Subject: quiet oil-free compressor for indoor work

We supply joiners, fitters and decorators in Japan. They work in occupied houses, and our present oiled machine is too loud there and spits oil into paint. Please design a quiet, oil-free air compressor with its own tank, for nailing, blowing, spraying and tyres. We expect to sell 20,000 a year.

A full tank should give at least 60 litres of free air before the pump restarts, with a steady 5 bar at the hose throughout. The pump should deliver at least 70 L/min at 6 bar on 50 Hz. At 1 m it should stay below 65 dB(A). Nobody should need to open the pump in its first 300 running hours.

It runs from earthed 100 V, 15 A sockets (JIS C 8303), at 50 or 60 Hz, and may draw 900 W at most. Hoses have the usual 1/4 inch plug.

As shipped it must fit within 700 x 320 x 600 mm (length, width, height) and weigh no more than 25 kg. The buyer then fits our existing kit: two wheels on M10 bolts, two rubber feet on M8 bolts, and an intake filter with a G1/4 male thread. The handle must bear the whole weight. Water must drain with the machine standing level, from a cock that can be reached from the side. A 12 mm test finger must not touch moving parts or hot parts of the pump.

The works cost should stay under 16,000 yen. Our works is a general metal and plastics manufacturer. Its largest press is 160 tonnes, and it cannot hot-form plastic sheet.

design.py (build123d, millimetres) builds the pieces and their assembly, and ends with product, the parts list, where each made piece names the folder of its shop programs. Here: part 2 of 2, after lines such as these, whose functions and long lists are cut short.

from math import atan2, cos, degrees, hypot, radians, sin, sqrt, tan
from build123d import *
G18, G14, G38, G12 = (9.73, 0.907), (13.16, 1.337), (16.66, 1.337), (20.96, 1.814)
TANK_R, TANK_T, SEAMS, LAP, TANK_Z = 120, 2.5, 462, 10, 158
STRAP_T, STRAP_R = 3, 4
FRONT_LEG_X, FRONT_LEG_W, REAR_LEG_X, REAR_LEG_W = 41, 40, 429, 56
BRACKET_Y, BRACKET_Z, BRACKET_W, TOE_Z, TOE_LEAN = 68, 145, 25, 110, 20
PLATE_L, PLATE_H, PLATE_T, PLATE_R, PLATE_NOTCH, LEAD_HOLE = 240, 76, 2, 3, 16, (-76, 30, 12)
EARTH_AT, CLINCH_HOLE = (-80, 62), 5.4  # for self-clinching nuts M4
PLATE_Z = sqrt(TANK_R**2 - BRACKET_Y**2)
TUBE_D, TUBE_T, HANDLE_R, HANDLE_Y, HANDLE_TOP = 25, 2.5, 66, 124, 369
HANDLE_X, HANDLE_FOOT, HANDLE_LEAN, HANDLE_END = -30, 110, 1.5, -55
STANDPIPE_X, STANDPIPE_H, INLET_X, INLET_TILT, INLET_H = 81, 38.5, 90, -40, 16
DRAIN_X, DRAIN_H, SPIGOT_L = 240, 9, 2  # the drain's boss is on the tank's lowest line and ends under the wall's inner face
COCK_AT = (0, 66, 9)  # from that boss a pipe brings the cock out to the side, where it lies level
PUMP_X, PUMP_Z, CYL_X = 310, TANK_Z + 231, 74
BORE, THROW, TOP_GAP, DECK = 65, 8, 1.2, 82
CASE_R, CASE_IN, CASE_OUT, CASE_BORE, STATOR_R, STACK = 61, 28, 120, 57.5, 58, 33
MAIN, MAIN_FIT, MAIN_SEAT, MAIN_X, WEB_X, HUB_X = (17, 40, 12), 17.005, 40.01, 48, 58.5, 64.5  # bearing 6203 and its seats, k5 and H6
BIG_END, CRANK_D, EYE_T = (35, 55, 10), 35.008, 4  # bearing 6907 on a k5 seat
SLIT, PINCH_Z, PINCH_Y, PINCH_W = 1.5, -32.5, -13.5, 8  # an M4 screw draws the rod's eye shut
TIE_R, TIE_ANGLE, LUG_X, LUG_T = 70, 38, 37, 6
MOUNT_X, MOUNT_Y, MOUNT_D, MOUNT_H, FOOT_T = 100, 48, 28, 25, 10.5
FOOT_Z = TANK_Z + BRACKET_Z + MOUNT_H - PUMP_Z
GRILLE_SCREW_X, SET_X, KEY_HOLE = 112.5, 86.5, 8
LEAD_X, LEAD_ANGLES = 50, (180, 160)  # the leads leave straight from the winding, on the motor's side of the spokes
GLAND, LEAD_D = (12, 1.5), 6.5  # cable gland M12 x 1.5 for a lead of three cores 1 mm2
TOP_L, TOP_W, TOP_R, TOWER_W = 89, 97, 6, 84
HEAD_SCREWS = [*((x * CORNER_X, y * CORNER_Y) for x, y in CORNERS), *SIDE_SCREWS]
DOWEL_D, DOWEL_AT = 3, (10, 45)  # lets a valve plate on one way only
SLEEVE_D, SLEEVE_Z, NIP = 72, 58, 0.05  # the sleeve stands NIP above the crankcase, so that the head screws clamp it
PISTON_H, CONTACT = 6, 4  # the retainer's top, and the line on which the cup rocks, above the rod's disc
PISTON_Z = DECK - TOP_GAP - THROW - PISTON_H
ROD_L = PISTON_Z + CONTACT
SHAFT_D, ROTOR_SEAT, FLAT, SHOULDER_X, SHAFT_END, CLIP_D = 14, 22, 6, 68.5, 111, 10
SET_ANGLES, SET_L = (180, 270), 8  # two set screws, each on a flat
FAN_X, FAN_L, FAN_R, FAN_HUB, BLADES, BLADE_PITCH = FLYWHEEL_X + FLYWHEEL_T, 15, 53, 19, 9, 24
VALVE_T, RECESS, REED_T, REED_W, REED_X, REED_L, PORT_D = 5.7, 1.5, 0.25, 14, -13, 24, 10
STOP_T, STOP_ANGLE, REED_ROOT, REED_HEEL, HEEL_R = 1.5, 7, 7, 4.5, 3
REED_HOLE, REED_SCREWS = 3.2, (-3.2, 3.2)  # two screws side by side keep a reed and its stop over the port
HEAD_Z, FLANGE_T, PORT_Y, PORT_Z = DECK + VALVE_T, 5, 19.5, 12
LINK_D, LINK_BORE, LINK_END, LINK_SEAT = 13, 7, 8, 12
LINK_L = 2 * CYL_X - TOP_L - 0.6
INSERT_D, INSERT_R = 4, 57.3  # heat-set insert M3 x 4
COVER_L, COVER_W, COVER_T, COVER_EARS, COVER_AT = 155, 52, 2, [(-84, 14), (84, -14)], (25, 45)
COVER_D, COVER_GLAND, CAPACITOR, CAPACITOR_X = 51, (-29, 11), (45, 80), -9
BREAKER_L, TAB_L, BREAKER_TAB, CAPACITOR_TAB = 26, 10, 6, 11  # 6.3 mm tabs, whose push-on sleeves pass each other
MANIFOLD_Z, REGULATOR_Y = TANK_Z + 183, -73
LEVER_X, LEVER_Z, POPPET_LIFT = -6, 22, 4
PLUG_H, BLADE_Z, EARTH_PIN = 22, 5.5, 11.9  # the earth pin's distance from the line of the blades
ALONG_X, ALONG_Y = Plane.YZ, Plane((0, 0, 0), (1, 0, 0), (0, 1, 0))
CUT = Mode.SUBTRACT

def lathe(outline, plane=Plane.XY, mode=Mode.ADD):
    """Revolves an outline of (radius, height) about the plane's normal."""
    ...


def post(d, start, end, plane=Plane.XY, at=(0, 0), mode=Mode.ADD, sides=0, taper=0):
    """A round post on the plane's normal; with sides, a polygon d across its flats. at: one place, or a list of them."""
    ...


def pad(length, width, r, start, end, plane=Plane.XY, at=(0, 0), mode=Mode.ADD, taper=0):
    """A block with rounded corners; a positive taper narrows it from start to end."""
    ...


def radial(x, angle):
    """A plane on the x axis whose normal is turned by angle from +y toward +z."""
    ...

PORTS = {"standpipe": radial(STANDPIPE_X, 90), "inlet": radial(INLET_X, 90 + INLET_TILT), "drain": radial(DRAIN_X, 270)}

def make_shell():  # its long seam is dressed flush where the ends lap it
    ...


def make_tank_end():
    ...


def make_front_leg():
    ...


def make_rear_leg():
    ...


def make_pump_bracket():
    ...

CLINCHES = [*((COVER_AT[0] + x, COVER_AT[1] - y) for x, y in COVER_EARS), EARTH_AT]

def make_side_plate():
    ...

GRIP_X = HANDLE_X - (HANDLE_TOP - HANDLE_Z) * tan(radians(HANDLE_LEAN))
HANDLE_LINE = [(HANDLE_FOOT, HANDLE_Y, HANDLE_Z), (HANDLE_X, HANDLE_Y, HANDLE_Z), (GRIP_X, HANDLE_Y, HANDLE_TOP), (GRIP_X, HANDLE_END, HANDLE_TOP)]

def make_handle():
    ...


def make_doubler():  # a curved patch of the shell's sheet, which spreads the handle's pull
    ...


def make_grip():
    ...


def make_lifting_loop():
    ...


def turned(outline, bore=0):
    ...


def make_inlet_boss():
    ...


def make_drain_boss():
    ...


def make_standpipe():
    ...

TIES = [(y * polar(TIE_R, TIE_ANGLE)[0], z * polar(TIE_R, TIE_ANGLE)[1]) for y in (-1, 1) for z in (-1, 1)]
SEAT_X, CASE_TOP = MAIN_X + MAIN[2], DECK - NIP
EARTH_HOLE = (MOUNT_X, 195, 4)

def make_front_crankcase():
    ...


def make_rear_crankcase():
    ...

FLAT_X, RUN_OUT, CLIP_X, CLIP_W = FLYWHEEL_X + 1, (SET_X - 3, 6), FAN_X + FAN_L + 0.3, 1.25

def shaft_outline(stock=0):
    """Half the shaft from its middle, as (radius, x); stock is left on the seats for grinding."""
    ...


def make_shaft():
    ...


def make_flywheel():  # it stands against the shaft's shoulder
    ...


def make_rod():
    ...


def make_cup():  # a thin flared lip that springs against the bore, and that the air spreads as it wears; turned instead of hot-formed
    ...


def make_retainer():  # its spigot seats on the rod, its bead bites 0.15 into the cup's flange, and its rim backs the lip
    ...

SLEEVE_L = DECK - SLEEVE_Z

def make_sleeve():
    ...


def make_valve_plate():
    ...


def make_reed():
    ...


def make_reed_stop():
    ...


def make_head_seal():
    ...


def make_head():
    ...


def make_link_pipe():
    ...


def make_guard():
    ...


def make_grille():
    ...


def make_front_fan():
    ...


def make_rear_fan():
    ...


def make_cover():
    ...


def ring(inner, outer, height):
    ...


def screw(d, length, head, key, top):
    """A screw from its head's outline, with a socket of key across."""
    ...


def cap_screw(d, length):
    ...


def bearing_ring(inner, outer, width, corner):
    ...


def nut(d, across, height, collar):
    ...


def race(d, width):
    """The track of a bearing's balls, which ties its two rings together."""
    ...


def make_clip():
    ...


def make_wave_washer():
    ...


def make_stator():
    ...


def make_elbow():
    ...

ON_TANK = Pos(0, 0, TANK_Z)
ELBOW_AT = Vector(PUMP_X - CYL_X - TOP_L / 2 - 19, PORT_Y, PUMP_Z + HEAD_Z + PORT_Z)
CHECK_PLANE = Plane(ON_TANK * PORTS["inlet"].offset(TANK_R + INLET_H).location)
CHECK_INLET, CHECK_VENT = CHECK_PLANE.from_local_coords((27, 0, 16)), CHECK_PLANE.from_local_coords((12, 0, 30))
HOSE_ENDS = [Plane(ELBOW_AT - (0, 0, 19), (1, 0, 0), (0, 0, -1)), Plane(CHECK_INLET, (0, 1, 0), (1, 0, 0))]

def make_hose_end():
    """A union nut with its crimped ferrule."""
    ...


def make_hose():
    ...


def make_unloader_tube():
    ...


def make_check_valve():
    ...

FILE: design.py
def make_poppet():
    with BuildPart() as poppet:
        lathe([(0, -16), (2, -16), (2, 4), (5.5, 4), (5.5, 7), (0, 7)], ALONG_X.shift_origin((0, 0, 16)))
    return poppet.part


def make_switch():
    with BuildPart() as switch:
        pad(88, 54, 1.5, 9, 51, at=(10, 0))
        pad(88, 54, 1.5, 51, 71, at=(10, 0), taper=7)
        pad(90, 55, 1.5, 9, 14, at=(10, 0))
        pad(32, 10, 1, 14, 72, at=(0, -28), mode=CUT)  # recess for the unloader
        pad(20, 9, 4.4, 62, 72, at=(53, 0), mode=CUT)
        for y in (-14, 10):
            pad(6, 9, 1, 14, 26, at=(-35, y))
        post(10, 14, 54, at=(3, -29))
        pad(18, 12, 2, 30, 34, at=(-2, -29))
        post(11, 0, 22, ALONG_X, (-32, 47), sides=6)
        post(34, 4, 9)
        post(22, -21, 4, sides=6)
        post(19, -24, 0, ALONG_X)
        post(19, -22, 22, ALONG_Y)
        for side, x, z in ((Plane.XZ, 36, 32), (ALONG_Y, 10, -22)):  # cord grips
            post(13, 20, 33, side, (x, z))
        post(G38[0], -21, -11, mode=CUT)
        post(G14[0], -24, -15, ALONG_X, mode=CUT)
        for way in (-1, 1):
            post(G14[0], way * 22, way * 13, ALONG_Y, mode=CUT)
        post(8, -21, 0, mode=CUT)
        post(4, -24, 0, ALONG_X, mode=CUT)
        post(8.5, -22, 22, ALONG_Y, mode=CUT)
        post(5, 22, 28, ALONG_Y, (LEVER_X, -LEVER_Z), CUT)
        post(6, 16, 22, ALONG_X, (-32, 47), CUT)
    return switch.part


def make_switch_lever():
    with BuildPart() as lever:
        post(4.9, -5, 4, ALONG_Y)
        pad(5, 2.5, 0.5, 0, 20, at=(0, 2.75))
        post(6, 18, 34, at=(0, 4))
    return lever.part


def gauge(d, depth, thread, stem):
    """A back-entry gauge from the end of its stem; the dial carries its ticks."""
    dial = stem + depth - 6
    with BuildPart() as case:
        post(thread, 0, stem)
        post(14, 10, stem, sides=6)
        post(d, stem, stem + depth)
        fillet(case.edges().filter_by(GeomType.CIRCLE).group_by(SortBy.RADIUS)[-1], 1)
        post(d - 6, dial, stem + depth, mode=CUT)
        post(3, 0, 12, mode=CUT)
        post(2, dial - 4, dial, mode=CUT)
        with BuildSketch(Plane.XY.offset(dial)), PolarLocations(d / 2 - 6.5, 15, -45, 270, endpoint=True):
            Rectangle(4, 0.6)
        extrude(amount=-0.3, mode=CUT)
    return case.part


def needle(length):
    with BuildPart() as part:
        post(1.9, -3.5, 1)
        with BuildSketch(Plane.XY.offset(1)):
            Circle(2.5)
            Polygon((-1.2, -length / 2), (1.2, -length / 2), (0.3, length), (-0.3, length), align=None)
        extrude(amount=0.6)
    return part.part


def make_nipple():
    with BuildPart() as nipple:
        post(G14[0], -9, 42)
        post(14, 6, 27, sides=6)
        post(7, -9, 42, mode=CUT)
    return nipple.part


def make_regulator():
    """The regulator's body, with its bonnet along -x and the gauge's port on top."""
    with BuildPart() as body:
        pad(22, 22, 3, -18, 18, ALONG_Y)
        pad(17, 17, 2, -17, 17)
        lathe([(0, 16), (11, 16), (14, -4), (17, -4), (17, -13), (15, -13), (15, -30), (8, -30), (8, -45), (0, -45)], ALONG_X)
        post(34, -20, -15, ALONG_X, sides=8)
        for x in (-28, -25.5, -23):
            lathe([(14.2, x), (15.1, x - 0.8), (15.1, x + 0.8)], ALONG_X, CUT)
        for way in (-1, 1):
            post(G14[0], way * 18, way * 9, ALONG_Y, mode=CUT)
        post(G18[0], 9, 19, mode=CUT)
        post(8, -18, 18, ALONG_Y, mode=CUT)
        post(3, 0, 17, mode=CUT)
    return body.part


def make_knob():
    with BuildPart() as knob:
        lathe([(8.1, 0), (16, 0), (16, 3), (14.5, 31), (13, 32), (0, 32), (0, 14.7), (8.1, 14.7)])
        with BuildSketch(Plane.XY.offset(4)), PolarLocations(16, 16):
            Circle(1.9)
        extrude(amount=28, mode=CUT)
    return knob.part


def make_coupler():
    with BuildPart() as coupler:
        lathe([(0, -9), (G14[0] / 2, -9), (G14[0] / 2, 1), (8, 1), (8, 9), (11, 9), (11, 16), (12.5, 17), (12.5, 25), (11.7, 26), (11.7, 33), (12.5, 34),
               (12.5, 41), (11, 42.5), (9, 42.5), (9, 45), (0, 45)])
        post(19, 1, 9, sides=6)
        post(7.5, -9, 45, mode=CUT)
        post(12, 25, 45, mode=CUT)  # takes a 1/4 inch plug
    return coupler.part


def make_safety_valve():
    with BuildPart() as valve:
        lathe([(0, -9), (G14[0] / 2, -9), (G14[0] / 2, 2), (7, 2), (7, 12), (5.5, 14), (5.5, 22), (1.5, 22), (1.5, 27), (0, 27)])
        post(14, 2, 12, sides=6)
        post(5, -9, 4, mode=CUT)
        with Locations(Pos(0, 8, 25)):
            Torus(8, 0.7)
    return valve.part


def make_drain_cock():
    """An elbow, a pipe and a ball valve whose stem points to -z."""
    _, reach, drop = COCK_AT
    pipe = ALONG_Y.shift_origin((0, 0, drop))
    with BuildPart() as cock:
        post(G14[0], -9, 2)
        pad(15, 15, 1.5, 2, drop + 7)
        post(10, 0, reach, pipe)
        post(14, reach - 14, reach + 7, pipe, sides=6)
        post(13, reach + 7, reach + 11, pipe)
        post(10, drop - 9, drop, at=(0, reach))
        post(8, -9, drop + 4, mode=CUT)
        post(6, 0, reach - 10, pipe, mode=CUT)
        post(5, 0, reach + 11, pipe, mode=CUT)
        post(6.1, drop - 9, drop, at=(0, reach), mode=CUT)
        with Locations(COCK_AT):
            Sphere(5.05, mode=CUT)
    return cock.part


def make_drain_lever():
    with BuildPart() as lever:
        Sphere(5)
        post(6, -9.5, 0)
        pad(26, 10, 4, -13.5, -9.5, at=(-6, 0))
        post(5, -15, -13.5)
        post(5, -6, 6, ALONG_X, mode=CUT)
    return lever.part


def make_breaker():
    with BuildPart() as breaker:
        pad(22, 14, 1, -BREAKER_L, 0)
        pad(0.8, 6.3, 0.1, -BREAKER_L - TAB_L, -BREAKER_L, at=[(-BREAKER_TAB, 0), (BREAKER_TAB, 0)])
        post(10, 0, 9)
        post(6, 9, 13)
    return breaker.part


def make_capacitor():
    with BuildPart() as capacitor:
        post(CAPACITOR[0], 0, CAPACITOR[1])
        pad(6.3, 0.8, 0.1, -TAB_L, 0, at=[(0, -CAPACITOR_TAB), (0, CAPACITOR_TAB)])
    return capacitor.part


def make_gland():
    with BuildPart() as gland:
        lathe([(0, -8), (6, -8), (6, 5.5), (8.4, 5.5), (8.35, 16), (7.95, 17.1), (6, 22), (0, 22)])
        post(15, 0, 3.5, sides=6)
        post(LEAD_D, -8, 22, mode=CUT)
    return gland.part


def make_earth_lug():
    with BuildPart() as lug:
        post(8.5, 0, 0.8)
        pad(10, 3, 0.2, 0, 0.8, at=(7, 0))
        post(3.6, 8, 15, ALONG_X, (0, 1.9))
        post(4.3, 0, 0.8, mode=CUT)
    return lug.part


def pan_screw(d, length, head_d, top):
    return screw(d, length, [(d / 2, 0), (head_d / 2, 0), (head_d / 2, 0.45 * top), (0.3 * head_d, top)], d / 2, top)


def grommet(hole, wall, bore):
    return turned([(hole / 2, -2), (hole / 2 + 0.8, 0), (hole / 2, 0), (hole / 2, wall), (hole / 2 + 2, wall), (hole / 2 + 2, wall + 2)], bore)


def make_plug():  # JIS C 8303 (NEMA 5-15), two poles and earth
    with BuildPart() as plug:
        pad(32, 24, 4, 0, PLUG_H)
        for y in (-6.35, 6.35):
            pad(1.5, 6.3, 0.2, 16, 33, ALONG_X, (y, BLADE_Z))
        post(4.7, 16, 36, ALONG_X, (0, BLADE_Z + EARTH_PIN))
    return plug.part


# ---------------------------------------------------------------- assembly

PUMP = Pos(PUMP_X, 0, PUMP_Z)
SIDES = [PUMP * Rot(0, 0, 180), PUMP]  # front and rear crankcase
CRANKS = [PUMP * Rot(0, 180, 0), PUMP]  # the front piston is down, the rear one up
CYLINDERS = [PUMP * Pos(x, 0, 0) for x in (-CYL_X, CYL_X)]
RODS = [cylinder * Pos(0, 0, z) for cylinder, z in zip(CYLINDERS, (-THROW, THROW))]
MOUNTS = [PUMP * Pos(x, y, FOOT_Z - MOUNT_H) for x in (-MOUNT_X, MOUNT_X) for y in (-MOUNT_Y, MOUNT_Y)]
PLATE = ON_TANK * Pos(PUMP_X, BRACKET_Y + PLATE_T, PLATE_Z) * Rot(90, 0, 0)
COVER = PLATE * Pos(*COVER_AT) * Rot(180, 0, 0)
SWITCH = Pos(STANDPIPE_X, 0, MANIFOLD_Z)
REGULATOR = SWITCH * Pos(0, REGULATOR_Y, 0)
TANK_GAUGE = SWITCH * Pos(-15, 0, 0) * Rot(0, -90, 0) * Rot(0, 0, -90)
OUTLET_GAUGE = REGULATOR * Pos(0, 0, 9) * Rot(0, 0, -90)
COCK = ON_TANK * PORTS["drain"].offset(TANK_R + DRAIN_H).location
LEVER = SWITCH * Pos(LEVER_X, 27.5, LEVER_Z)
GLANDS = [*(SIDES[0] * radial(LEAD_X, angle).offset(CASE_R).location for angle in LEAD_ANGLES),
          COVER * Pos(COVER_GLAND[0], -COVER_W / 2 - 0.45, COVER_GLAND[1]) * Rot(90, 0, 0)]
GRILLE_SCREWS = [side * radial(GRILLE_SCREW_X, angle).location for side in SIDES for angle in (0, 180)]
EARTHS = [SIDES[0] * radial(*EARTH_HOLE[:2]).offset(63).location, PLATE * Pos(*EARTH_AT) * Rot(0, 180, 0)]
X_UP, DOWN = Rot(0, 90, 0), Rot(180, 0, 0)
BREAKER = COVER * Pos(-COVER_L / 2 + 2.6, 0, COVER_D / 2) * Rot(0, -90, 0)
CAN = COVER * Pos(CAPACITOR_X, 0, COVER_D - COVER_T - CAPACITOR[0] / 2) * X_UP
ROD_TURNS = [place * Rot(0, 0, turn) for place, turn in zip(RODS, (180, 0))]

if __name__ == "__main__":
    end, bracket, flywheel, rod, cup = make_tank_end(), make_pump_bracket(), make_flywheel(), make_rod(), make_cup()
    retainer, sleeve, plate, reed, stop, seal = make_retainer(), make_sleeve(), make_valve_plate(), make_reed(), make_reed_stop(), make_head_seal()
    head, link, guard, grille = make_head(), make_link_pipe(), make_guard(), make_grille()
    head_screw, tie_bolt, washer = cap_screw(5, 20), cap_screw(5, 95), ring(5.3, 10, 0.5)
    piston_screw, set_screw = screw(6, 16, [(3, -3.72), (6.72, 0)], 4, 0), screw(6, SET_L, [(3, 0)], 3, 0)
    reed_screw = screw(3, 5, [(1.5, 0), (2.85, 0), (2.85, 0.4), (1.3, 1.65)], 2, 1.65)
    gland, lug, clinch_nut = make_gland(), make_earth_lug(), turned([(CLINCH_HOLE / 2, -0.9), (CLINCH_HOLE / 2, 0), (3.95, 0), (3.95, 2)], 4)
    foam = pad(40, 15, 1, 0, 6)
    mount = turned([(3, -12), (3, 0), (MOUNT_D / 2, 0), (MOUNT_D / 2, MOUNT_H), (3, MOUNT_H), (3, MOUNT_H + 10)])
    assembly = Compound(children=[
        ON_TANK * make_shell(),  # Shell-1
        ON_TANK * Rot(0, -90, 0) * end,  # Tank end-1
        ON_TANK * Pos(SEAMS, 0, 0) * X_UP * end,  # Tank end-2
        ON_TANK * Pos(FRONT_LEG_X, 0, 0) * make_front_leg(),  # Front leg-1
        ON_TANK * Pos(REAR_LEG_X, 0, 0) * make_rear_leg(),  # Rear leg-1
        *[ON_TANK * Pos(PUMP_X + x, 0, 0) * bracket for x in (-MOUNT_X, MOUNT_X)],  # Pump bracket
        PLATE * make_side_plate(),  # Side plate-1
        ON_TANK * make_doubler(),  # Doubler-1
        ON_TANK * make_handle(),  # Handle-1
        ON_TANK * Pos(GRIP_X, HANDLE_END, HANDLE_TOP) * Rot(-90, 0, 0) * make_grip(),  # Grip-1

        ON_TANK * Pos(*HANDLE_LINE[0]) * X_UP * turned([(10.1, -10), (10.1, 0), (12.3, 0), (12.3, 2), (10, 3)]),  # Tube plug-1
        ON_TANK * Pos(SEAMS, 0, 0) * make_lifting_loop(),  # Lifting loop-1
        ON_TANK * PORTS["standpipe"].offset(TANK_R).location * make_standpipe(),  # Standpipe-1
        ON_TANK * PORTS["inlet"].offset(TANK_R).location * make_inlet_boss(),  # Inlet boss-1
        ON_TANK * PORTS["drain"].offset(TANK_R).location * make_drain_boss(),  # Drain boss-1
        SIDES[0] * make_front_crankcase(),  # Front crankcase-1
        SIDES[1] * make_rear_crankcase(),  # Rear crankcase-1
        PUMP * make_stator(),  # Stator-1
        PUMP * X_UP * turned([(22, -40), (30, -40), (30, -STACK), (31, -STACK), (31, STACK), (30, STACK), (30, 40), (22, 40)], ROTOR_SEAT),  # Rotor-1
        PUMP * make_shaft(),  # Shaft-1

        *[side * Pos(MAIN_X, 0, 0) * X_UP * (bearing_ring(MAIN[0], 24.4, MAIN[2], 0.6) - race(24.4, MAIN[2])) for side in SIDES],  # Main bearing inner
        *[side * Pos(MAIN_X, 0, 0) * X_UP * (ring(24.6, MAIN[1], MAIN[2]) + race(24.6, MAIN[2])) for side in SIDES],  # Main bearing outer
        PUMP * Pos(SEAT_X, 0, 0) * X_UP * make_wave_washer(),  # Wave washer-1
        *[PUMP * Pos(LUG_X + LUG_T, y, z) * X_UP * tie_bolt for y, z in TIES],  # Tie bolt
        *[PUMP * Pos(-LUG_X - LUG_T, y, z) * Rot(0, -90, 0) * nut(5, 8, 4.7, 6.2) for y, z in TIES],  # Tie nut
        *[crank * flywheel for crank in CRANKS],  # Flywheel
        *[crank * radial(SET_X, angle).offset(FLAT + SET_L).location * set_screw for crank in CRANKS for angle in SET_ANGLES],  # Set screw, thread lock
        *[place * X_UP * Pos(0, 0, -BIG_END[2] / 2) * bearing_ring(BIG_END[0], 42, BIG_END[2], 0.6) for place in RODS],  # Rod bearing inner
        *[place * X_UP * Pos(0, 0, -BIG_END[2] / 2) * ring(42.2, BIG_END[1], BIG_END[2]) for place in RODS],  # Rod bearing outer
        *[place * rod for place in ROD_TURNS],  # Rod
        *[place * Pos(0, PINCH_Y, PINCH_Z) * Rot(90, 0, 0) * cap_screw(4, 25) for place in ROD_TURNS],  # Pinch screw, thread lock
        *[place * Pos(0, 0, PISTON_Z) * cup for place in RODS],  # Cup
        *[place * Pos(0, 0, PISTON_Z) * retainer for place in RODS],  # Retainer
        *[place * Pos(0, 0, PISTON_Z + PISTON_H) * piston_screw for place in RODS],  # Piston screw, thread lock
        *[place * Pos(0, 0, SLEEVE_Z) * sleeve for place in CYLINDERS],  # Sleeve
        *[place * Pos(0, 0, DECK + 0.5) * Torus(33.75, 0.75) for place in CYLINDERS],  # Sleeve ring
        *[place * Pos(*DOWEL_AT, DECK - 4.5) * turned([(1.2, 0), (DOWEL_D / 2, 0.3), (DOWEL_D / 2, 7.7), (1.2, 8)]) for place in CYLINDERS],  # Dowel
        *[place * Pos(0, 0, DECK) * plate for place in CYLINDERS],  # Valve plate
        *[place * Pos(REED_X, y, z) * reed for place in CYLINDERS for y, z in ((-PORT_Y, DECK + RECESS - REED_T), (PORT_Y, HEAD_Z))],  # Reed
        *[place * Pos(REED_X, PORT_Y, HEAD_Z + REED_T) * Rot(0, 0, -90) * stop for place in CYLINDERS],  # Reed stop
        *[place * Pos(REED_X, 0, 0) * seat * Pos(0, y, 0) * reed_screw for place in CYLINDERS
          for seat in (Pos(0, -PORT_Y, DECK + RECESS - REED_T) * DOWN, Pos(0, PORT_Y, HEAD_Z + REED_T + STOP_T)) for y in REED_SCREWS],  # Reed screw, thread lock
        *[place * Pos(0, 0, HEAD_Z - 0.2) * seal for place in CYLINDERS],  # Head seal
        *[place * Pos(0, 0, HEAD_Z) * Rot(0, 0, turn) * head for place, turn in zip(CYLINDERS, (0, 180))],  # Head
        *[PUMP * Pos(0, y, HEAD_Z + PORT_Z) * link for y in (-PORT_Y, PORT_Y)],  # Link pipe
        *[PUMP * Pos(way * (LINK_L + LINK_END) / 2, y, HEAD_Z + PORT_Z) * X_UP * Torus(5.5, 0.75) for y in (-PORT_Y, PORT_Y) for way in (-1, 1)],  # Link ring
        *[place * Pos(x, y, HEAD_Z + FLANGE_T) * washer for place in CYLINDERS for x, y in HEAD_SCREWS],  # Head washer
        *[place * Pos(x, y, HEAD_Z + FLANGE_T + 0.5) * head_screw for place in CYLINDERS for x, y in HEAD_SCREWS],  # Head screw
        *[place * guard for place in CYLINDERS],  # Guard
        CRANKS[0] * Plane((FAN_X, 0, 0), (0, 0, -1), (1, 0, 0)).location * make_front_fan(),  # Front fan-1
        CRANKS[1] * Plane((FAN_X, 0, 0), (0, 0, -1), (1, 0, 0)).location * make_rear_fan(),  # Rear fan-1
        *[PUMP * Rot(0, 0, turn) * Pos(CLIP_X + 0.025, 0, 0) * X_UP * Rot(0, 0, way) * make_clip() for turn, way in ((180, 90), (0, -90))],  # Fan clip
        *[side * ALONG_X.offset(CASE_OUT).location * grille for side in SIDES],  # Grille
        *[place * Pos(0, 0, INSERT_R) * ring(3, INSERT_D, -4) for place in GRILLE_SCREWS],  # Grille insert
        *[place * Pos(0, 0, CASE_R) * pan_screw(3, 8, 5.6, 2.4) for place in GRILLE_SCREWS],  # Grille screw, thread lock
        *[place * mount for place in MOUNTS],  # Mount
        *[place * Pos(0, 0, -STRAP_T) * DOWN * nut(6, 10, 5.2, 7) for place in MOUNTS],  # Mount nut
        Pos(ELBOW_AT) * make_elbow(),  # Elbow-1
        make_hose(),  # Delivery hose-1
        *[place.location * make_hose_end() for place in HOSE_ENDS],  # Hose end
        CHECK_PLANE.location * make_check_valve(),  # Check valve-1
        CHECK_PLANE.location * make_poppet(),  # Check poppet-1
        make_unloader_tube(),  # Unloader tube-1
        SWITCH * make_switch(),  # Pressure switch-1
        LEVER * Rot(0, -15, 0) * make_switch_lever(),  # Switch lever-1
        SWITCH * Pos(0, 22, 0) * Rot(-90, 0, 0) * make_safety_valve(),  # Safety valve-1
        TANK_GAUGE * gauge(50, 27, G14[0], 24),  # Tank gauge-1
        TANK_GAUGE * Pos(0, 0, 45) * needle(17),  # Tank needle-1
        TANK_GAUGE * Pos(0, 0, 49) * turned([(22, 0), (22, 1.2)]),  # Tank lens-1
        SWITCH * Pos(0, -22, 0) * Rot(90, 0, 0) * make_nipple(),  # Nipple-1
        REGULATOR * make_regulator(),  # Regulator-1
        REGULATOR * Pos(-30.5, 0, 0) * Rot(0, -90, 0) * make_knob(),  # Knob-1
        OUTLET_GAUGE * gauge(40, 23, G18[0], 18),  # Outlet gauge-1
        OUTLET_GAUGE * Pos(0, 0, 35) * needle(12),  # Outlet needle-1
        OUTLET_GAUGE * Pos(0, 0, 39) * turned([(17, 0), (17, 1.2)]),  # Outlet lens-1
        REGULATOR * Pos(0, -18, 0) * Rot(90, 0, 0) * make_coupler(),  # Coupler-1
        COCK * make_drain_cock(),  # Drain cock-1
        COCK * Pos(COCK_AT) * make_drain_lever(),  # Drain lever-1
        COVER * make_cover(),  # Cover-1
        *[PLATE * Pos(*at, PLATE_T) * clinch_nut for at in CLINCHES],  # Clinch nut
        *[COVER * Pos(x, y, 2.5) * ring(4.3, 9, 0.5) for x, y in COVER_EARS],  # Cover washer
        *[COVER * Pos(x, y, 3) * pan_screw(4, 8, 8, 3.1) for x, y in COVER_EARS],  # Cover screw
        CAN * make_capacitor(),  # Capacitor-1
        *[COVER * place * foam for place in (Pos(CAPACITOR_X + CAPACITOR[1] / 2, 0, 0), Pos(COVER_L / 2 - 2.45, 0, COVER_D / 2) * Rot(0, -91, 0))],  # Capacitor pad
        BREAKER * make_breaker(),  # Breaker-1
        COVER * Pos(-COVER_L / 2 + 0.3, 0, COVER_D / 2) * Rot(0, -90, 0) * nut(10, 14, 2.5, 3),  # Breaker nut-1
        *[place * gland for place in GLANDS],  # Gland
        GLANDS[2] * Pos(0, 0, -COVER_T - 0.35) * DOWN * nut(GLAND[0], 17, 4.5, 5),  # Gland nut-1
        PLATE * Pos(*LEAD_HOLE[:2]) * grommet(LEAD_HOLE[2], PLATE_T, LEAD_D),  # Plate bush-1
        *[place * lug for place in EARTHS],  # Earth lug
        *[place * Pos(0, 0, 0.8) * ring(4.3, 9, 0.5) for place in EARTHS],  # Earth washer
        *[place * Pos(0, 0, 1.3) * pan_screw(4, 8, 8, 3.1) for place in EARTHS],  # Earth screw
        Pos(330, 230, 0) * make_plug(),  # Plug-1
    ])

    def copies(name, count):
        return [f"{name}-{k + 1}" for k in range(count)]

    def made(material, finish, **more):
        return {"material": material, "finish": finish, **more}

    def bought(name, finish, material, *threads, **more):
        listed = [{"male": male, "d": d, "pitch": pitch, "from": start, "to": stop} for male, (d, pitch), start, stop in threads]
        return {"bought": name, "finish": finish, "material": material, **({"threads": listed} if listed else {}), **more}

    def put(names, way=None, travel=40):
        return {"put": names if isinstance(names, list) else [names], **({"from": way, "travel": travel} if way else {})}

    def lead(d, *stations, finish="black rubber"):
        return {"d": d, "finish": finish, "through": [["frame", *station] for station in stations]}

    M6, M10 = (6, 1), (10, 1)
    PAINT, DARK, GREY = "#e4e6e8 paint", "#3a3d42 plastic", "#6d7279 plastic"
    X, Y, Z = Vector(1, 0, 0), Vector(0, 1, 0), Vector(0, 0, 1)
    OUT = [-X, X]
    SWITCH_NAME = "pressure switch 0.58 to 0.86 MPa, two poles 15 A, with unloader, cord grips, earth terminals, G3/8 inlet and three G1/4 ports"
    REGULATOR_NAME, COCK_NAME, ROD_BEARING = "air regulator G1/4, 0 to 0.8 MPa", "extended tank drain G1/4: elbow, pipe and mini ball valve", "ball bearing 6907-2RS C3, 35 x 55 x 10"
    HOSE, CHECK_NAME = "steel-braided hot-air hose with two G1/4 union nuts", "spring-loaded compressor check valve G1/2 x G1/4 with unloader port"
    TANK_DIAL, OUTLET_DIAL = "pressure gauge 50 mm, 0 to 1.4 MPa, G1/4", "pressure gauge 40 mm, 0 to 1.4 MPa, G1/8"
    MADE = {
        **{name: made("mild steel S235", PAINT) for name in ("Shell", "Tank end", "Standpipe", "Inlet boss", "Drain boss")},
        **{name: made("mild steel S235", PAINT) for name in ("Front leg", "Rear leg", "Pump bracket", "Side plate", "Doubler", "Handle", "Lifting loop")},
        **{name: made("aluminium A380", "aluminium") for name in ("Front crankcase", "Rear crankcase", "Rod", "Retainer", "Head")},
        **{name: made("PA6-GF30", DARK) for name in ("Front fan", "Rear fan")},
        "Grip": made("rubber EPDM", "black rubber"),
        "Shaft": made("steel C45", "steel"),
        "Flywheel": made("sintered steel", "steel"),
        "Cup": made("PTFE", "#6b4a32 plastic", flexible=True),  # the grade filled with 25% carbon and graphite
        "Sleeve": made("aluminium 6061-T6", "dark grey anodised aluminium"),
        "Valve plate": made("aluminium 5052-H32", "aluminium"),
        "Reed": made("stainless spring steel 301", "stainless steel", flexible=True),
        "Reed stop": made("stainless steel 304", "stainless steel"),
        "Head seal": made("rubber FKM", "black rubber"),
        "Link pipe": made("aluminium 6061-T6", "aluminium"),
        "Guard": made("PA6-GF30", GREY),
        "Grille": made("PP", GREY),
        "Cover": made("ABS V0", DARK),
    }
    SET_SCREW, PINCH_SCREW, PISTON_SCREW, REED_SCREW, GRILLE_SCREW = (f"{name} screw, thread lock" for name in ("Set", "Pinch", "Piston", "Reed", "Grille"))
    STANDARD = {
        "Main bearing inner": "BEARING 6203", "Main bearing outer": "BEARING 6203",  # the shielded kind with C3 clearance, greased for life
        "Tie bolt": "ISO4762 M5x95", "Tie nut": "ISO7040 M5",  # tightened to 2.5 N m, with both decks on one flat plate
        PINCH_SCREW: "ISO4762 M4x25",  # tightened to 1.2 N m
        SET_SCREW: f"ISO4026 M6x{SET_L}", "Head washer": "DIN137 M5", "Head screw": "ISO4762 M5x20", "Fan clip": f"DIN6799 {CLIP_D}", "Mount nut": "ISO7040 M6",
        "Grille insert": "INSERT M3x4", GRILLE_SCREW: "ISO7045 M3x8", "Clinch nut": "CLINCH M4", "Cover washer": "DIN137 M4", "Cover screw": "ISO7045 M4x8",
        "Earth washer": "DIN137 M4", "Earth screw": "ISO7045 M4x8", "Gland": "GLAND M12", "Dowel": f"ISO2338 {DOWEL_D}x8",
    }
    UNITS = {
        PISTON_SCREW: bought("ISO10642 M6x16", "stainless steel", "stainless steel A2"),
        REED_SCREW: bought("ISO7380 M3x5", "stainless steel", "stainless steel A2"),  # the compound also seals the tapped holes through the valve plate
        "Tube plug": bought("ribbed plug for tube 25 x 2.5", DARK, "LDPE"),
        "Stator": bought("induction motor stator 100 V 750 W, 4 poles, with thermal protector", "steel", "steel", grams=3850),
        "Rotor": bought("squirrel-cage rotor core 62 x 66", "steel", "steel", grams=1170),
        "Wave washer": bought("wave spring washer 33 x 39.5 x 0.4, 2.8 free, for bearing 6203", "steel", "spring steel", flexible=True),
        "Rod bearing inner": bought(ROD_BEARING, "steel", "bearing steel 100Cr6"),
        "Rod bearing outer": bought(ROD_BEARING, "steel", "bearing steel 100Cr6", grams=45),
        "Sleeve ring": bought("ORING 66x1.5", "black rubber", "rubber FKM"),
        "Link ring": bought("ORING 9.5x1.5", "black rubber", "rubber FKM"),
        "Mount": bought("rubber mount 28 x 25 with two M6 studs", "black rubber", "rubber NR", (True, M6, (0, 0, 0), (0, 0, -12)), (True, M6, (0, 0, MOUNT_H), (0, 0, MOUNT_H + 10))),
        "Elbow": bought("male elbow G1/4", "brass", "brass CW617N", (True, G14, (12, 0, 0), (29, 0, 0)), (True, G14, (0, 0, -8), (0, 0, -19))),
        "Delivery hose": bought(HOSE, "stainless steel", "rubber FKM"),
        "Hose end": bought(HOSE, "chrome", "brass CW617N", (False, G14, (0, 0, -8), (0, 0, 0))),
        "Check poppet": bought(CHECK_NAME, "brass", "brass CW617N"),
        "Check valve": bought(CHECK_NAME, "brass", "brass CW617N", (True, G12, (0, 0, 0), (0, 0, -12)), (True, G14, (18, 0, 16), (27, 0, 16))),
        "Unloader tube": bought("nylon air tube 6 x 4", DARK, "PA12", flexible=True),
        "Pressure switch": bought(SWITCH_NAME, GREY, "PA6-GF30 V0", (False, G38, (0, 0, -21), (0, 0, -11)), (False, G14, (-24, 0, 0), (-15, 0, 0)),
                                  (False, G14, (0, -22, 0), (0, -13, 0)), (False, G14, (0, 22, 0), (0, 13, 0)), grams=380),  # its ports are in a metal base, which earths the tank
        "Switch lever": bought(SWITCH_NAME, "red plastic", "PA6"),
        "Safety valve": bought("safety valve G1/4, 0.95 MPa, with pull ring", "brass", "brass CW617N", (True, G14, (0, 0, 0), (0, 0, -9))),
        "Tank gauge": bought(TANK_DIAL, "stainless steel", "stainless steel 304", (True, G14, (0, 0, 10), (0, 0, 0)), grams=85),
        "Tank needle": bought(TANK_DIAL, "black paint", "aluminium"),
        "Tank lens": bought(TANK_DIAL, "clear", "acrylic"),
        "Nipple": bought("hexagon nipple G1/4, nickel-plated steel", "nickel", "free-cutting steel 11SMnPb30", (True, G14, (0, 0, 6), (0, 0, -9)), (True, G14, (0, 0, 27), (0, 0, 42))),
        "Regulator": bought(REGULATOR_NAME, "zinc", "zinc", (False, G14, (0, -18, 0), (0, -9, 0)), (False, G14, (0, 18, 0), (0, 9, 0)), (False, G18, (0, 0, 17), (0, 0, 9)), grams=130),
        "Knob": bought(REGULATOR_NAME, DARK, "acetal (POM)"),
        "Outlet gauge": bought(OUTLET_DIAL, "stainless steel", "stainless steel 304", (True, G18, (0, 0, 10), (0, 0, 0)), grams=55),
        "Outlet needle": bought(OUTLET_DIAL, "black paint", "aluminium"),
        "Outlet lens": bought(OUTLET_DIAL, "clear", "acrylic"),
        "Coupler": bought("self-sealing air coupler 1/4 inch, G1/4", "chrome", "steel", (True, G14, (0, 0, 1), (0, 0, -9))),
        "Drain cock": bought(COCK_NAME, "brass", "brass CW617N", (True, G14, (0, 0, 2), (0, 0, -9))),
        "Drain lever": bought(COCK_NAME, "chrome", "brass CW617N"),
        "Capacitor": bought("motor run capacitor 100 uF 250 V", "white plastic", "PP", grams=150),
        "Breaker": bought("thermal circuit breaker 12 A with reset button", DARK, "bakelite", (True, M10, (0, 0, 0), (0, 0, 9))),
        "Breaker nut": bought("panel nut M10 x 1", "zinc steel", "steel", (False, M10, (0, 0, 0), (0, 0, 3))),
        "Capacitor pad": bought("self-adhesive foam pad 40 x 15 x 6", "black foam", "foam"),
        "Gland nut": bought("gland lock nut M12 x 1.5", DARK, "PA6", (False, GLAND, (0, 0, 0), (0, 0, 5))),
        "Plate bush": bought("cable grommet for a 6.5 mm lead", "black rubber", "rubber EPDM"),
        "Earth lug": bought("serrated ring terminal M4", "tin", "copper"),
        "Plug": bought("earthed mains plug 125 V 15 A", DARK, "PVC"),
    }
    ENDS = ("front", "rear")
    PORT_WAYS = {"Standpipe-1": PORTS["standpipe"].z_dir, "Inlet boss-1": PORTS["inlet"].z_dir, "Drain boss-1": PORTS["drain"].z_dir}
    WELDED = [*PORT_WAYS, *copies("Tank end", 2), "Front leg-1", "Rear leg-1", *copies("Pump bracket", 2), "Side plate-1", "Doubler-1"]
    PLATE_BUSH = (PLATE * Pos(*LEAD_HOLE[:2], 1)).position
    INTAKE, IN_TANK = (CYLINDERS[1] * Pos(TOP_L / 2 - 2, -PORT_Y, HEAD_Z + PORT_Z)).position, (SEAMS / 2, 0, TANK_Z)
    BREAKER_TABS = [(BREAKER * Pos(way * BREAKER_TAB, 0, -BREAKER_L - TAB_L)).position for way in (-1, 1)]
    CAPACITOR_TABS = [(CAN * Pos(0, way * CAPACITOR_TAB, -TAB_L)).position for way in (-1, 1)]
    REEDS = [f"{end} {valve} reed" for end in ENDS for valve in ("intake", "delivery")]

    def through(place, *heights):
        return [[(place * Pos(0, 0, z)).position, place.z_axis.direction * (1 if heights[0] <= heights[-1] else -1)] for z in heights]

    def motor_lead(k):
        """From the winding head straight out through a gland of the front crankcase."""
        return through(GLANDS[k], -14, 24)

    def pump_end(k):
        """A piston in its sleeve is lowered into the crankcase. The flywheel, with its bearing pressed on at the bench, later slides into the open eye."""
        n, end = k + 1, ENDS[k]
        screws = [put(f"{SET_SCREW}-{2 * k + j + 1}", (CRANKS[k] * radial(SET_X, angle).location).z_axis.direction) for j, angle in enumerate(SET_ANGLES)]
        fittings = [put(f"Gland-{j + 1}", GLANDS[j].z_axis.direction, 20) for j in (0, 1)] if end == "front" else [put("Wave washer-1", -X)]
        under, over = ([f"{REED_SCREW}-{4 * k + j}", f"{REED_SCREW}-{4 * k + j + 1}"] for j in (1, 3))
        return [  # set screws and pinch screw are only started here; they are tightened through the crankcase's key holes, once the rod has centred itself
            {"group": f"{end} piston", "steps": [put(f"Rod-{n}"), put(f"{PINCH_SCREW}-{n}", -ROD_TURNS[k].y_axis.direction),
                                                 *(put(f"{name}-{n}", Z) for name in ("Cup", "Retainer", PISTON_SCREW, "Sleeve"))]},
            {"group": f"{end} flywheel", "steps": [put(f"Flywheel-{n}"), put([f"Rod bearing inner-{n}", f"Rod bearing outer-{n}"], -OUT[k]), *screws]},
            {"group": f"{end} case", "steps": [put(f"{end.title()} crankcase-1"), put(f"Dowel-{n}", Z), *fittings, put(f"@{end} piston", Z, 140)]},
            {"group": f"{end} valves", "steps": [put(f"Valve plate-{n}"), put(f"Reed-{2 * n - 1}", -Z), put(under, -Z), put(f"Reed-{2 * n}", Z),
                                                 put(f"Reed stop-{n}", Z), put(over, Z), put(f"Sleeve ring-{n}", -Z)]},
            {"group": f"{end} grille", "steps": [put(f"Grille-{n}"), *(put(f"Grille insert-{j + 1}", GRILLE_SCREWS[j].z_axis.direction, 10) for j in (2 * k, 2 * k + 1))]},
        ]

    product = {
        "name": "Oil-free air compressor with 24 L tank",
        "yearly": 20000,
        "pieces": {**{name: {"folder": name.lower().replace(" ", "_"), **piece} for name, piece in MADE.items()},
                   **{name: {"bought": size} for name, size in STANDARD.items()}, **UNITS},
        "bodies": {
            "frame": ["Shell-1"],
            "crank": ["Shaft-1", "Rotor-1", "Front fan-1", "Rear fan-1", *copies(SET_SCREW, 4),
                      *(copy for name in ("Main bearing inner", "Flywheel", "Rod bearing inner", "Fan clip") for copy in copies(name, 2))],
            **{f"{end} rod": [f"{name}-{k + 1}" for name in ("Rod", "Rod bearing outer", "Cup", "Retainer", PISTON_SCREW, PINCH_SCREW)] for k, end in enumerate(ENDS)},
            "lever": ["Switch lever-1"], "knob": ["Knob-1"], "drain": ["Drain lever-1"], "poppet": ["Check poppet-1"],
            "tank needle": ["Tank needle-1"], "outlet needle": ["Outlet needle-1"],
        },
        "joins": [
            *([copy, "Shell-1", "weld"] for copy in WELDED),  # MIG
            *(["Side plate-1", copy, "weld"] for copy in copies("Pump bracket", 2)),
            ["Handle-1", "Doubler-1", "weld"], ["Lifting loop-1", "Tank end-2", "weld"],
            ["Grip-1", "Handle-1", "press"], ["Tube plug-1", "Handle-1", "press"], ["Rotor-1", "Shaft-1", "press"], ["Front fan-1", "Shaft-1", "press"], ["Rear fan-1", "Shaft-1", "press"],
            *([f"{a}-{n}", b.format(n), how] for n in (1, 2) for a, b, how in (
                ("Main bearing inner", "Shaft-1", "press"), ("Rod bearing inner", "Flywheel-{}", "press"), ("Rod bearing outer", "Rod-{}", "clamp"), ("Guard", "Head-{}", "snap"))),
            *([copy, "Side plate-1", "press"] for copy in copies("Clinch nut", 3)), ["Capacitor pad-1", "Side plate-1", "glue"], ["Capacitor pad-2", "Cover-1", "glue"],
            *([copy, f"Grille-{k // 2 + 1}", "press"] for k, copy in enumerate(copies("Grille insert", 4))),  # pressed in hot, so that the plastic flows into their knurls
            ["Dowel-1", "Front crankcase-1", "press"], ["Dowel-2", "Rear crankcase-1", "press"],
            ["Unloader tube-1", "Pressure switch-1", "crimp"], ["Unloader tube-1", "Check valve-1", "crimp"],  # compression fittings with nut and olive
        ],
        "joints": [
            {"name": "crank", "type": "hinge", "on": "frame", "moves": "crank", "at": PUMP.position, "axis": X},
            *({"name": f"{end} rod", "type": "hinge", "on": "crank", "moves": f"{end} rod", "at": place.position, "axis": X} for end, place in zip(ENDS, RODS)),
            {"name": "lever", "type": "hinge", "on": "frame", "moves": "lever", "at": LEVER.position, "axis": -Y, "range": [0, 45], "holds_by": ["Switch lever-1", "Pressure switch-1"]},
            {"name": "knob", "type": "hinge", "on": "frame", "moves": "knob", "at": REGULATOR.position, "axis": X, "range": [0, 1800], "holds_by": ["Knob-1", "Regulator-1"]},
            {"name": "drain", "type": "hinge", "on": "frame", "moves": "drain", "at": (COCK * Pos(COCK_AT)).position, "axis": Z, "range": [0, 90],
             "holds_by": ["Drain lever-1", "Drain cock-1"]},
            {"name": "poppet", "type": "slide", "on": "frame", "moves": "poppet", "at": CHECK_INLET, "axis": -X, "range": [0, POPPET_LIFT], "holds_by": "load"},  # a light spring inside also shuts it
            *({"name": name, "type": "hinge", "on": "frame", "moves": name, "at": place.position, "axis": -place.z_axis.direction, "range": [-135, 135], "holds_by": "load"}
              for name, place in (("tank needle", TANK_GAUGE), ("outlet needle", OUTLET_GAUGE))),
        ],
        "loops": [{"type": "slot", "between": ["frame", f"{end} rod"], "at": place.position + Z * ROD_L, "axis": X, "along": Z}
                  for end, place in zip(ENDS, RODS)],
        "limbs": [{"name": f"{end} {valve} reed", "of": f"Reed-{2 * k + j + 1}", "box": [[REED_ROOT, -REED_W, -1], [2 * REED_L, REED_W, 1]],
                   "at": (CYLINDERS[k] * Pos(REED_X + REED_ROOT, 0, z)).position, "axis": axis, "range": [0, angle]}
                  for k, end in enumerate(ENDS) for j, (valve, z, axis, angle) in enumerate((("intake", DECK + RECESS, Y, 5), ("delivery", HEAD_Z, -Y, STOP_ANGLE)))],
        # the air bends each reed in a curve: a delivery reed until it lies on its stop, an intake reed freely
        "cables": [
            lead(LEAD_D, [(314, 230, PLUG_H / 2), -X], [(200, 210, 4), -X], [(125, 165, 130), Z], [(92, 100, TANK_Z + 190), (0, -1, 0.7)],
                 [SWITCH.position + (10, 33, 22), -Y]),  # mains cord with live, neutral and earth; 1.8 m long
            lead(LEAD_D, *motor_lead(0), [PLATE_BUSH + (14, 55, 63), (-0.3, 0, -1)], [PLATE_BUSH + Y * 6, -Y], [PLATE_BUSH - Y * 6, -Y], [(205, -18, TANK_Z + 130), -X],
                 [(168, -34, TANK_Z + 170), (-0.4, 0, 1)], [SWITCH.position + (36, -33, 32), (-1, 1, 0.3)]),  # motor lead: switched live, neutral, and earth to the stator's core
            lead(LEAD_D, *motor_lead(1), [GLANDS[2].position + (24, 34, 102), (1, -0.5, -1)], *through(GLANDS[2], 24, -9)),  # box lead: live out, live back, auxiliary winding
            *(lead(2, [(GLANDS[2] * Pos(shift, 0, -9)).position, -Z], [tab, way])
              for shift, tab, way in ((-2.2, BREAKER_TABS[0], -X), (0, BREAKER_TABS[1], -X), (2.2, CAPACITOR_TABS[0], X))),  # its three cores
            lead(2, [BREAKER_TABS[1] - Z * 2, X], [CAPACITOR_TABS[1], X]),  # from behind the breaker to the capacitor
            lead(2.8, [(EARTHS[0] * Pos(15, 0, 1.9)).position, -X], [(182, 74, TANK_Z + 186), -Z], [(EARTHS[1] * Pos(15, 0, 1.9)).position, X],
                 finish="green rubber"),  # earth bond across the rubber mounts, from the pump to a bare spot on the side plate
        ],
        "order": [
            {"group": "plate", "steps": [put("Side plate-1"), put(copies("Clinch nut", 3), -Y, 10)]},
            put("Shell-1"), *(put(copy, way) for copy, way in PORT_WAYS.items()), put("Tank end-1", -X), put("Tank end-2", X), put(["Front leg-1", "Rear leg-1"], -Z), put(copies("Pump bracket", 2), Z),
            put("@plate", Y), put("Doubler-1", Y), put("Handle-1", Y, 200), put("Lifting loop-1", X), put("Tube plug-1", X), put("Grip-1", -Y, 130), put("Plate bush-1", -Y, 12),
            *pump_end(0), *pump_end(1),
            {"group": "rotor", "steps": [put("Shaft-1"), put("Rotor-1", X, 160), *(put([f"Main bearing inner-{k + 1}", f"Main bearing outer-{k + 1}"], OUT[k], 70) for k in (0, 1))]},
            {"group": "heads", "steps": [put("Head-1"), *(step for n in (1, 2) for step in (
                {"group": f"link {n}", "steps": [put(f"Link pipe-{n}"), put(f"Link ring-{2 * n - 1}", -X, 10), put(f"Link ring-{2 * n}", X, 10)]}, put(f"@link {n}", X))),
                put("Head-2", X), put(copies("Head seal", 2), -Z)]},
            {"group": "pump", "steps": [
                put("@front case"), put("Stator-1", X), put("@rotor", X, 200), put("@rear case", X, 100), put(copies("Tie bolt", 4), X, 100), put(copies("Tie nut", 4), -X, 12),
                put("@front flywheel", -X, 60), put("@rear flywheel", X, 60), put("Front fan-1", -X), put("Rear fan-1", X), *({"put": [f"Fan clip-{k + 1}"], "path": [Y * 16, OUT[k] * 30]} for k in (0, 1)), put("@front grille", -X), put("@rear grille", X),
                *(put(f"{GRILLE_SCREW}-{j + 1}", place.z_axis.direction) for j, place in enumerate(GRILLE_SCREWS)),
                put("@front valves", Z), put("@rear valves", Z), put("@heads", Z), put(copies("Head washer", 12), Z), put(copies("Head screw", 12), Z),
                put("Elbow-1", -X), put(copies("Guard", 2), Z, 80), put(copies("Mount", 4), -Z)]},
            put(["Check valve-1", "Check poppet-1"], CHECK_PLANE.z_dir), put("@pump", Z), put(copies("Mount nut", 4), -Z, 11),
            *(put(f"Earth {name}-{k + 1}", place.z_axis.direction) for k, place in enumerate(EARTHS) for name in ("lug", "washer", "screw")),
            put(["Drain cock-1", "Drain lever-1"], PORTS["drain"].z_dir), put(["Pressure switch-1", "Switch lever-1"], Z), put("Safety valve-1", Y),
            put(["Tank gauge-1", "Tank needle-1", "Tank lens-1"], -X), put("Nipple-1", -Y), put(["Regulator-1", "Knob-1"], -Y),
            put(["Outlet gauge-1", "Outlet needle-1", "Outlet lens-1"], Z), put("Coupler-1", -Y),
            put("Hose end-1", -Z, 12), put("Hose end-2", X, 12),
            {"put": ["Delivery hose-1"], "in_place": "threaded"}, {"put": ["Unloader tube-1"], "in_place": "threaded"},  # both are bent into place, the hose with its ends on
            {"group": "box", "steps": [put("Cover-1"), put("Gland-3", Z), put("Gland nut-1", -Z, 10), {"put": ["Breaker-1"], "path": [X * 14, -Y * 50]}, put("Breaker nut-1", -X),
                                       {"put": ["Capacitor pad-2"], "path": [-X * 10, -Y * 50]}, put("Capacitor-1", -Y, 50)]},
            put("Capacitor pad-1", Y), put("@box", Y), put(copies("Cover washer", 2), Y), put(copies("Cover screw", 2), Y), put("Plug-1", Y),
        ],
        "spec": {
            "size": [622, None, 542], "grams": 23300, "volts": 100, "watts": 750,
            "mates": [["Head-2", "G1/4"], ["Drain boss-1", "G1/4"], ["Inlet boss-1", "G1/2"]],
            "loads": [{"in": "Shell-1", "bar": 9.5}, {"in": "Tank end-1", "bar": 9.5}, {"in": "Sleeve-2", "bar": 9.5},  # the safety valve's setting
                      {"on": "Retainer-2", "newtons": 2850, "way": -Z}, {"on": "Valve plate-2", "newtons": 2850, "way": Z},  # the air in a cylinder at cut-out
                      {"joint": "crank", "newton_metres": 13}, {"on": "Handle-1", "newtons": 245, "way": Z}],
            "flows": [
                {"of": "air", "bar": 8.6, "in": INTAKE, "out": IN_TANK, "open": {**dict.fromkeys(REEDS, 5), "poppet": POPPET_LIFT}, "shut": dict.fromkeys([*REEDS, "poppet"], 0), "bore": 6},
                {"of": "air", "bar": 8.6, "in": IN_TANK, "out": (REGULATOR * Pos(0, -60, 0)).position, "bore": 6},
                {"of": "water", "bar": 8.6, "in": IN_TANK, "out": (COCK * Pos(COCK_AT) * Pos(0, 10, 0)).position, "open": {"drain": 90}, "shut": {"drain": 0}, "bore": 4},
            ],
        },
        "tolerances": {
            "Shaft": {"features": [{"at": (x, 0, shaft_outline()[k][0]), "size": "js5"} for x, k in ((0, 0), (-MAIN_X - 6, 3), (MAIN_X + 6, 3))]},
            "Flywheel": {"datums": [(FAN_X, 0, -2 * SHAFT_D), (CYL_X, 0, SHAFT_D / 2)], "features": [{"at": (CYL_X, 0, THROW + CRANK_D / 2), "size": "js5"}]},
            "Rod": {"features": [{"at": (0, BIG_END[1] / 2, 0), "size": "H7"}]},
            **{f"{end.title()} crankcase": {"features": [{"at": (MAIN_X + 6, 0, MAIN_SEAT / 2), "size": "JS6"}]} for end in ENDS},
            "Sleeve": {"datums": [(SLEEVE_D / 2 - 1, 0, 0)], "features": [{"at": (SLEEVE_D / 2 - 1, 0, SLEEVE_L), "place": 0.025}]},
        },
        "show": [
            {"move": {"drain": 90, "tank needle": -135, "outlet needle": -135}, "seconds": 0.7},
            {"move": {"drain": 0}, "seconds": 0.3},
            {"move": {"lever": 45}, "seconds": 0.3},
            {"move": {"crank": -360, "poppet": POPPET_LIFT}, "seconds": 0.6, "steady": True},  # turning this way, both fans blow inward
            {"move": {"crank": -2160, "tank needle": 30}, "seconds": 3, "steady": True},
            {"move": {"poppet": 0}, "seconds": 0.1},
            {"move": {"knob": 1080, "outlet needle": -20}, "seconds": 1.2},
        ],
    }
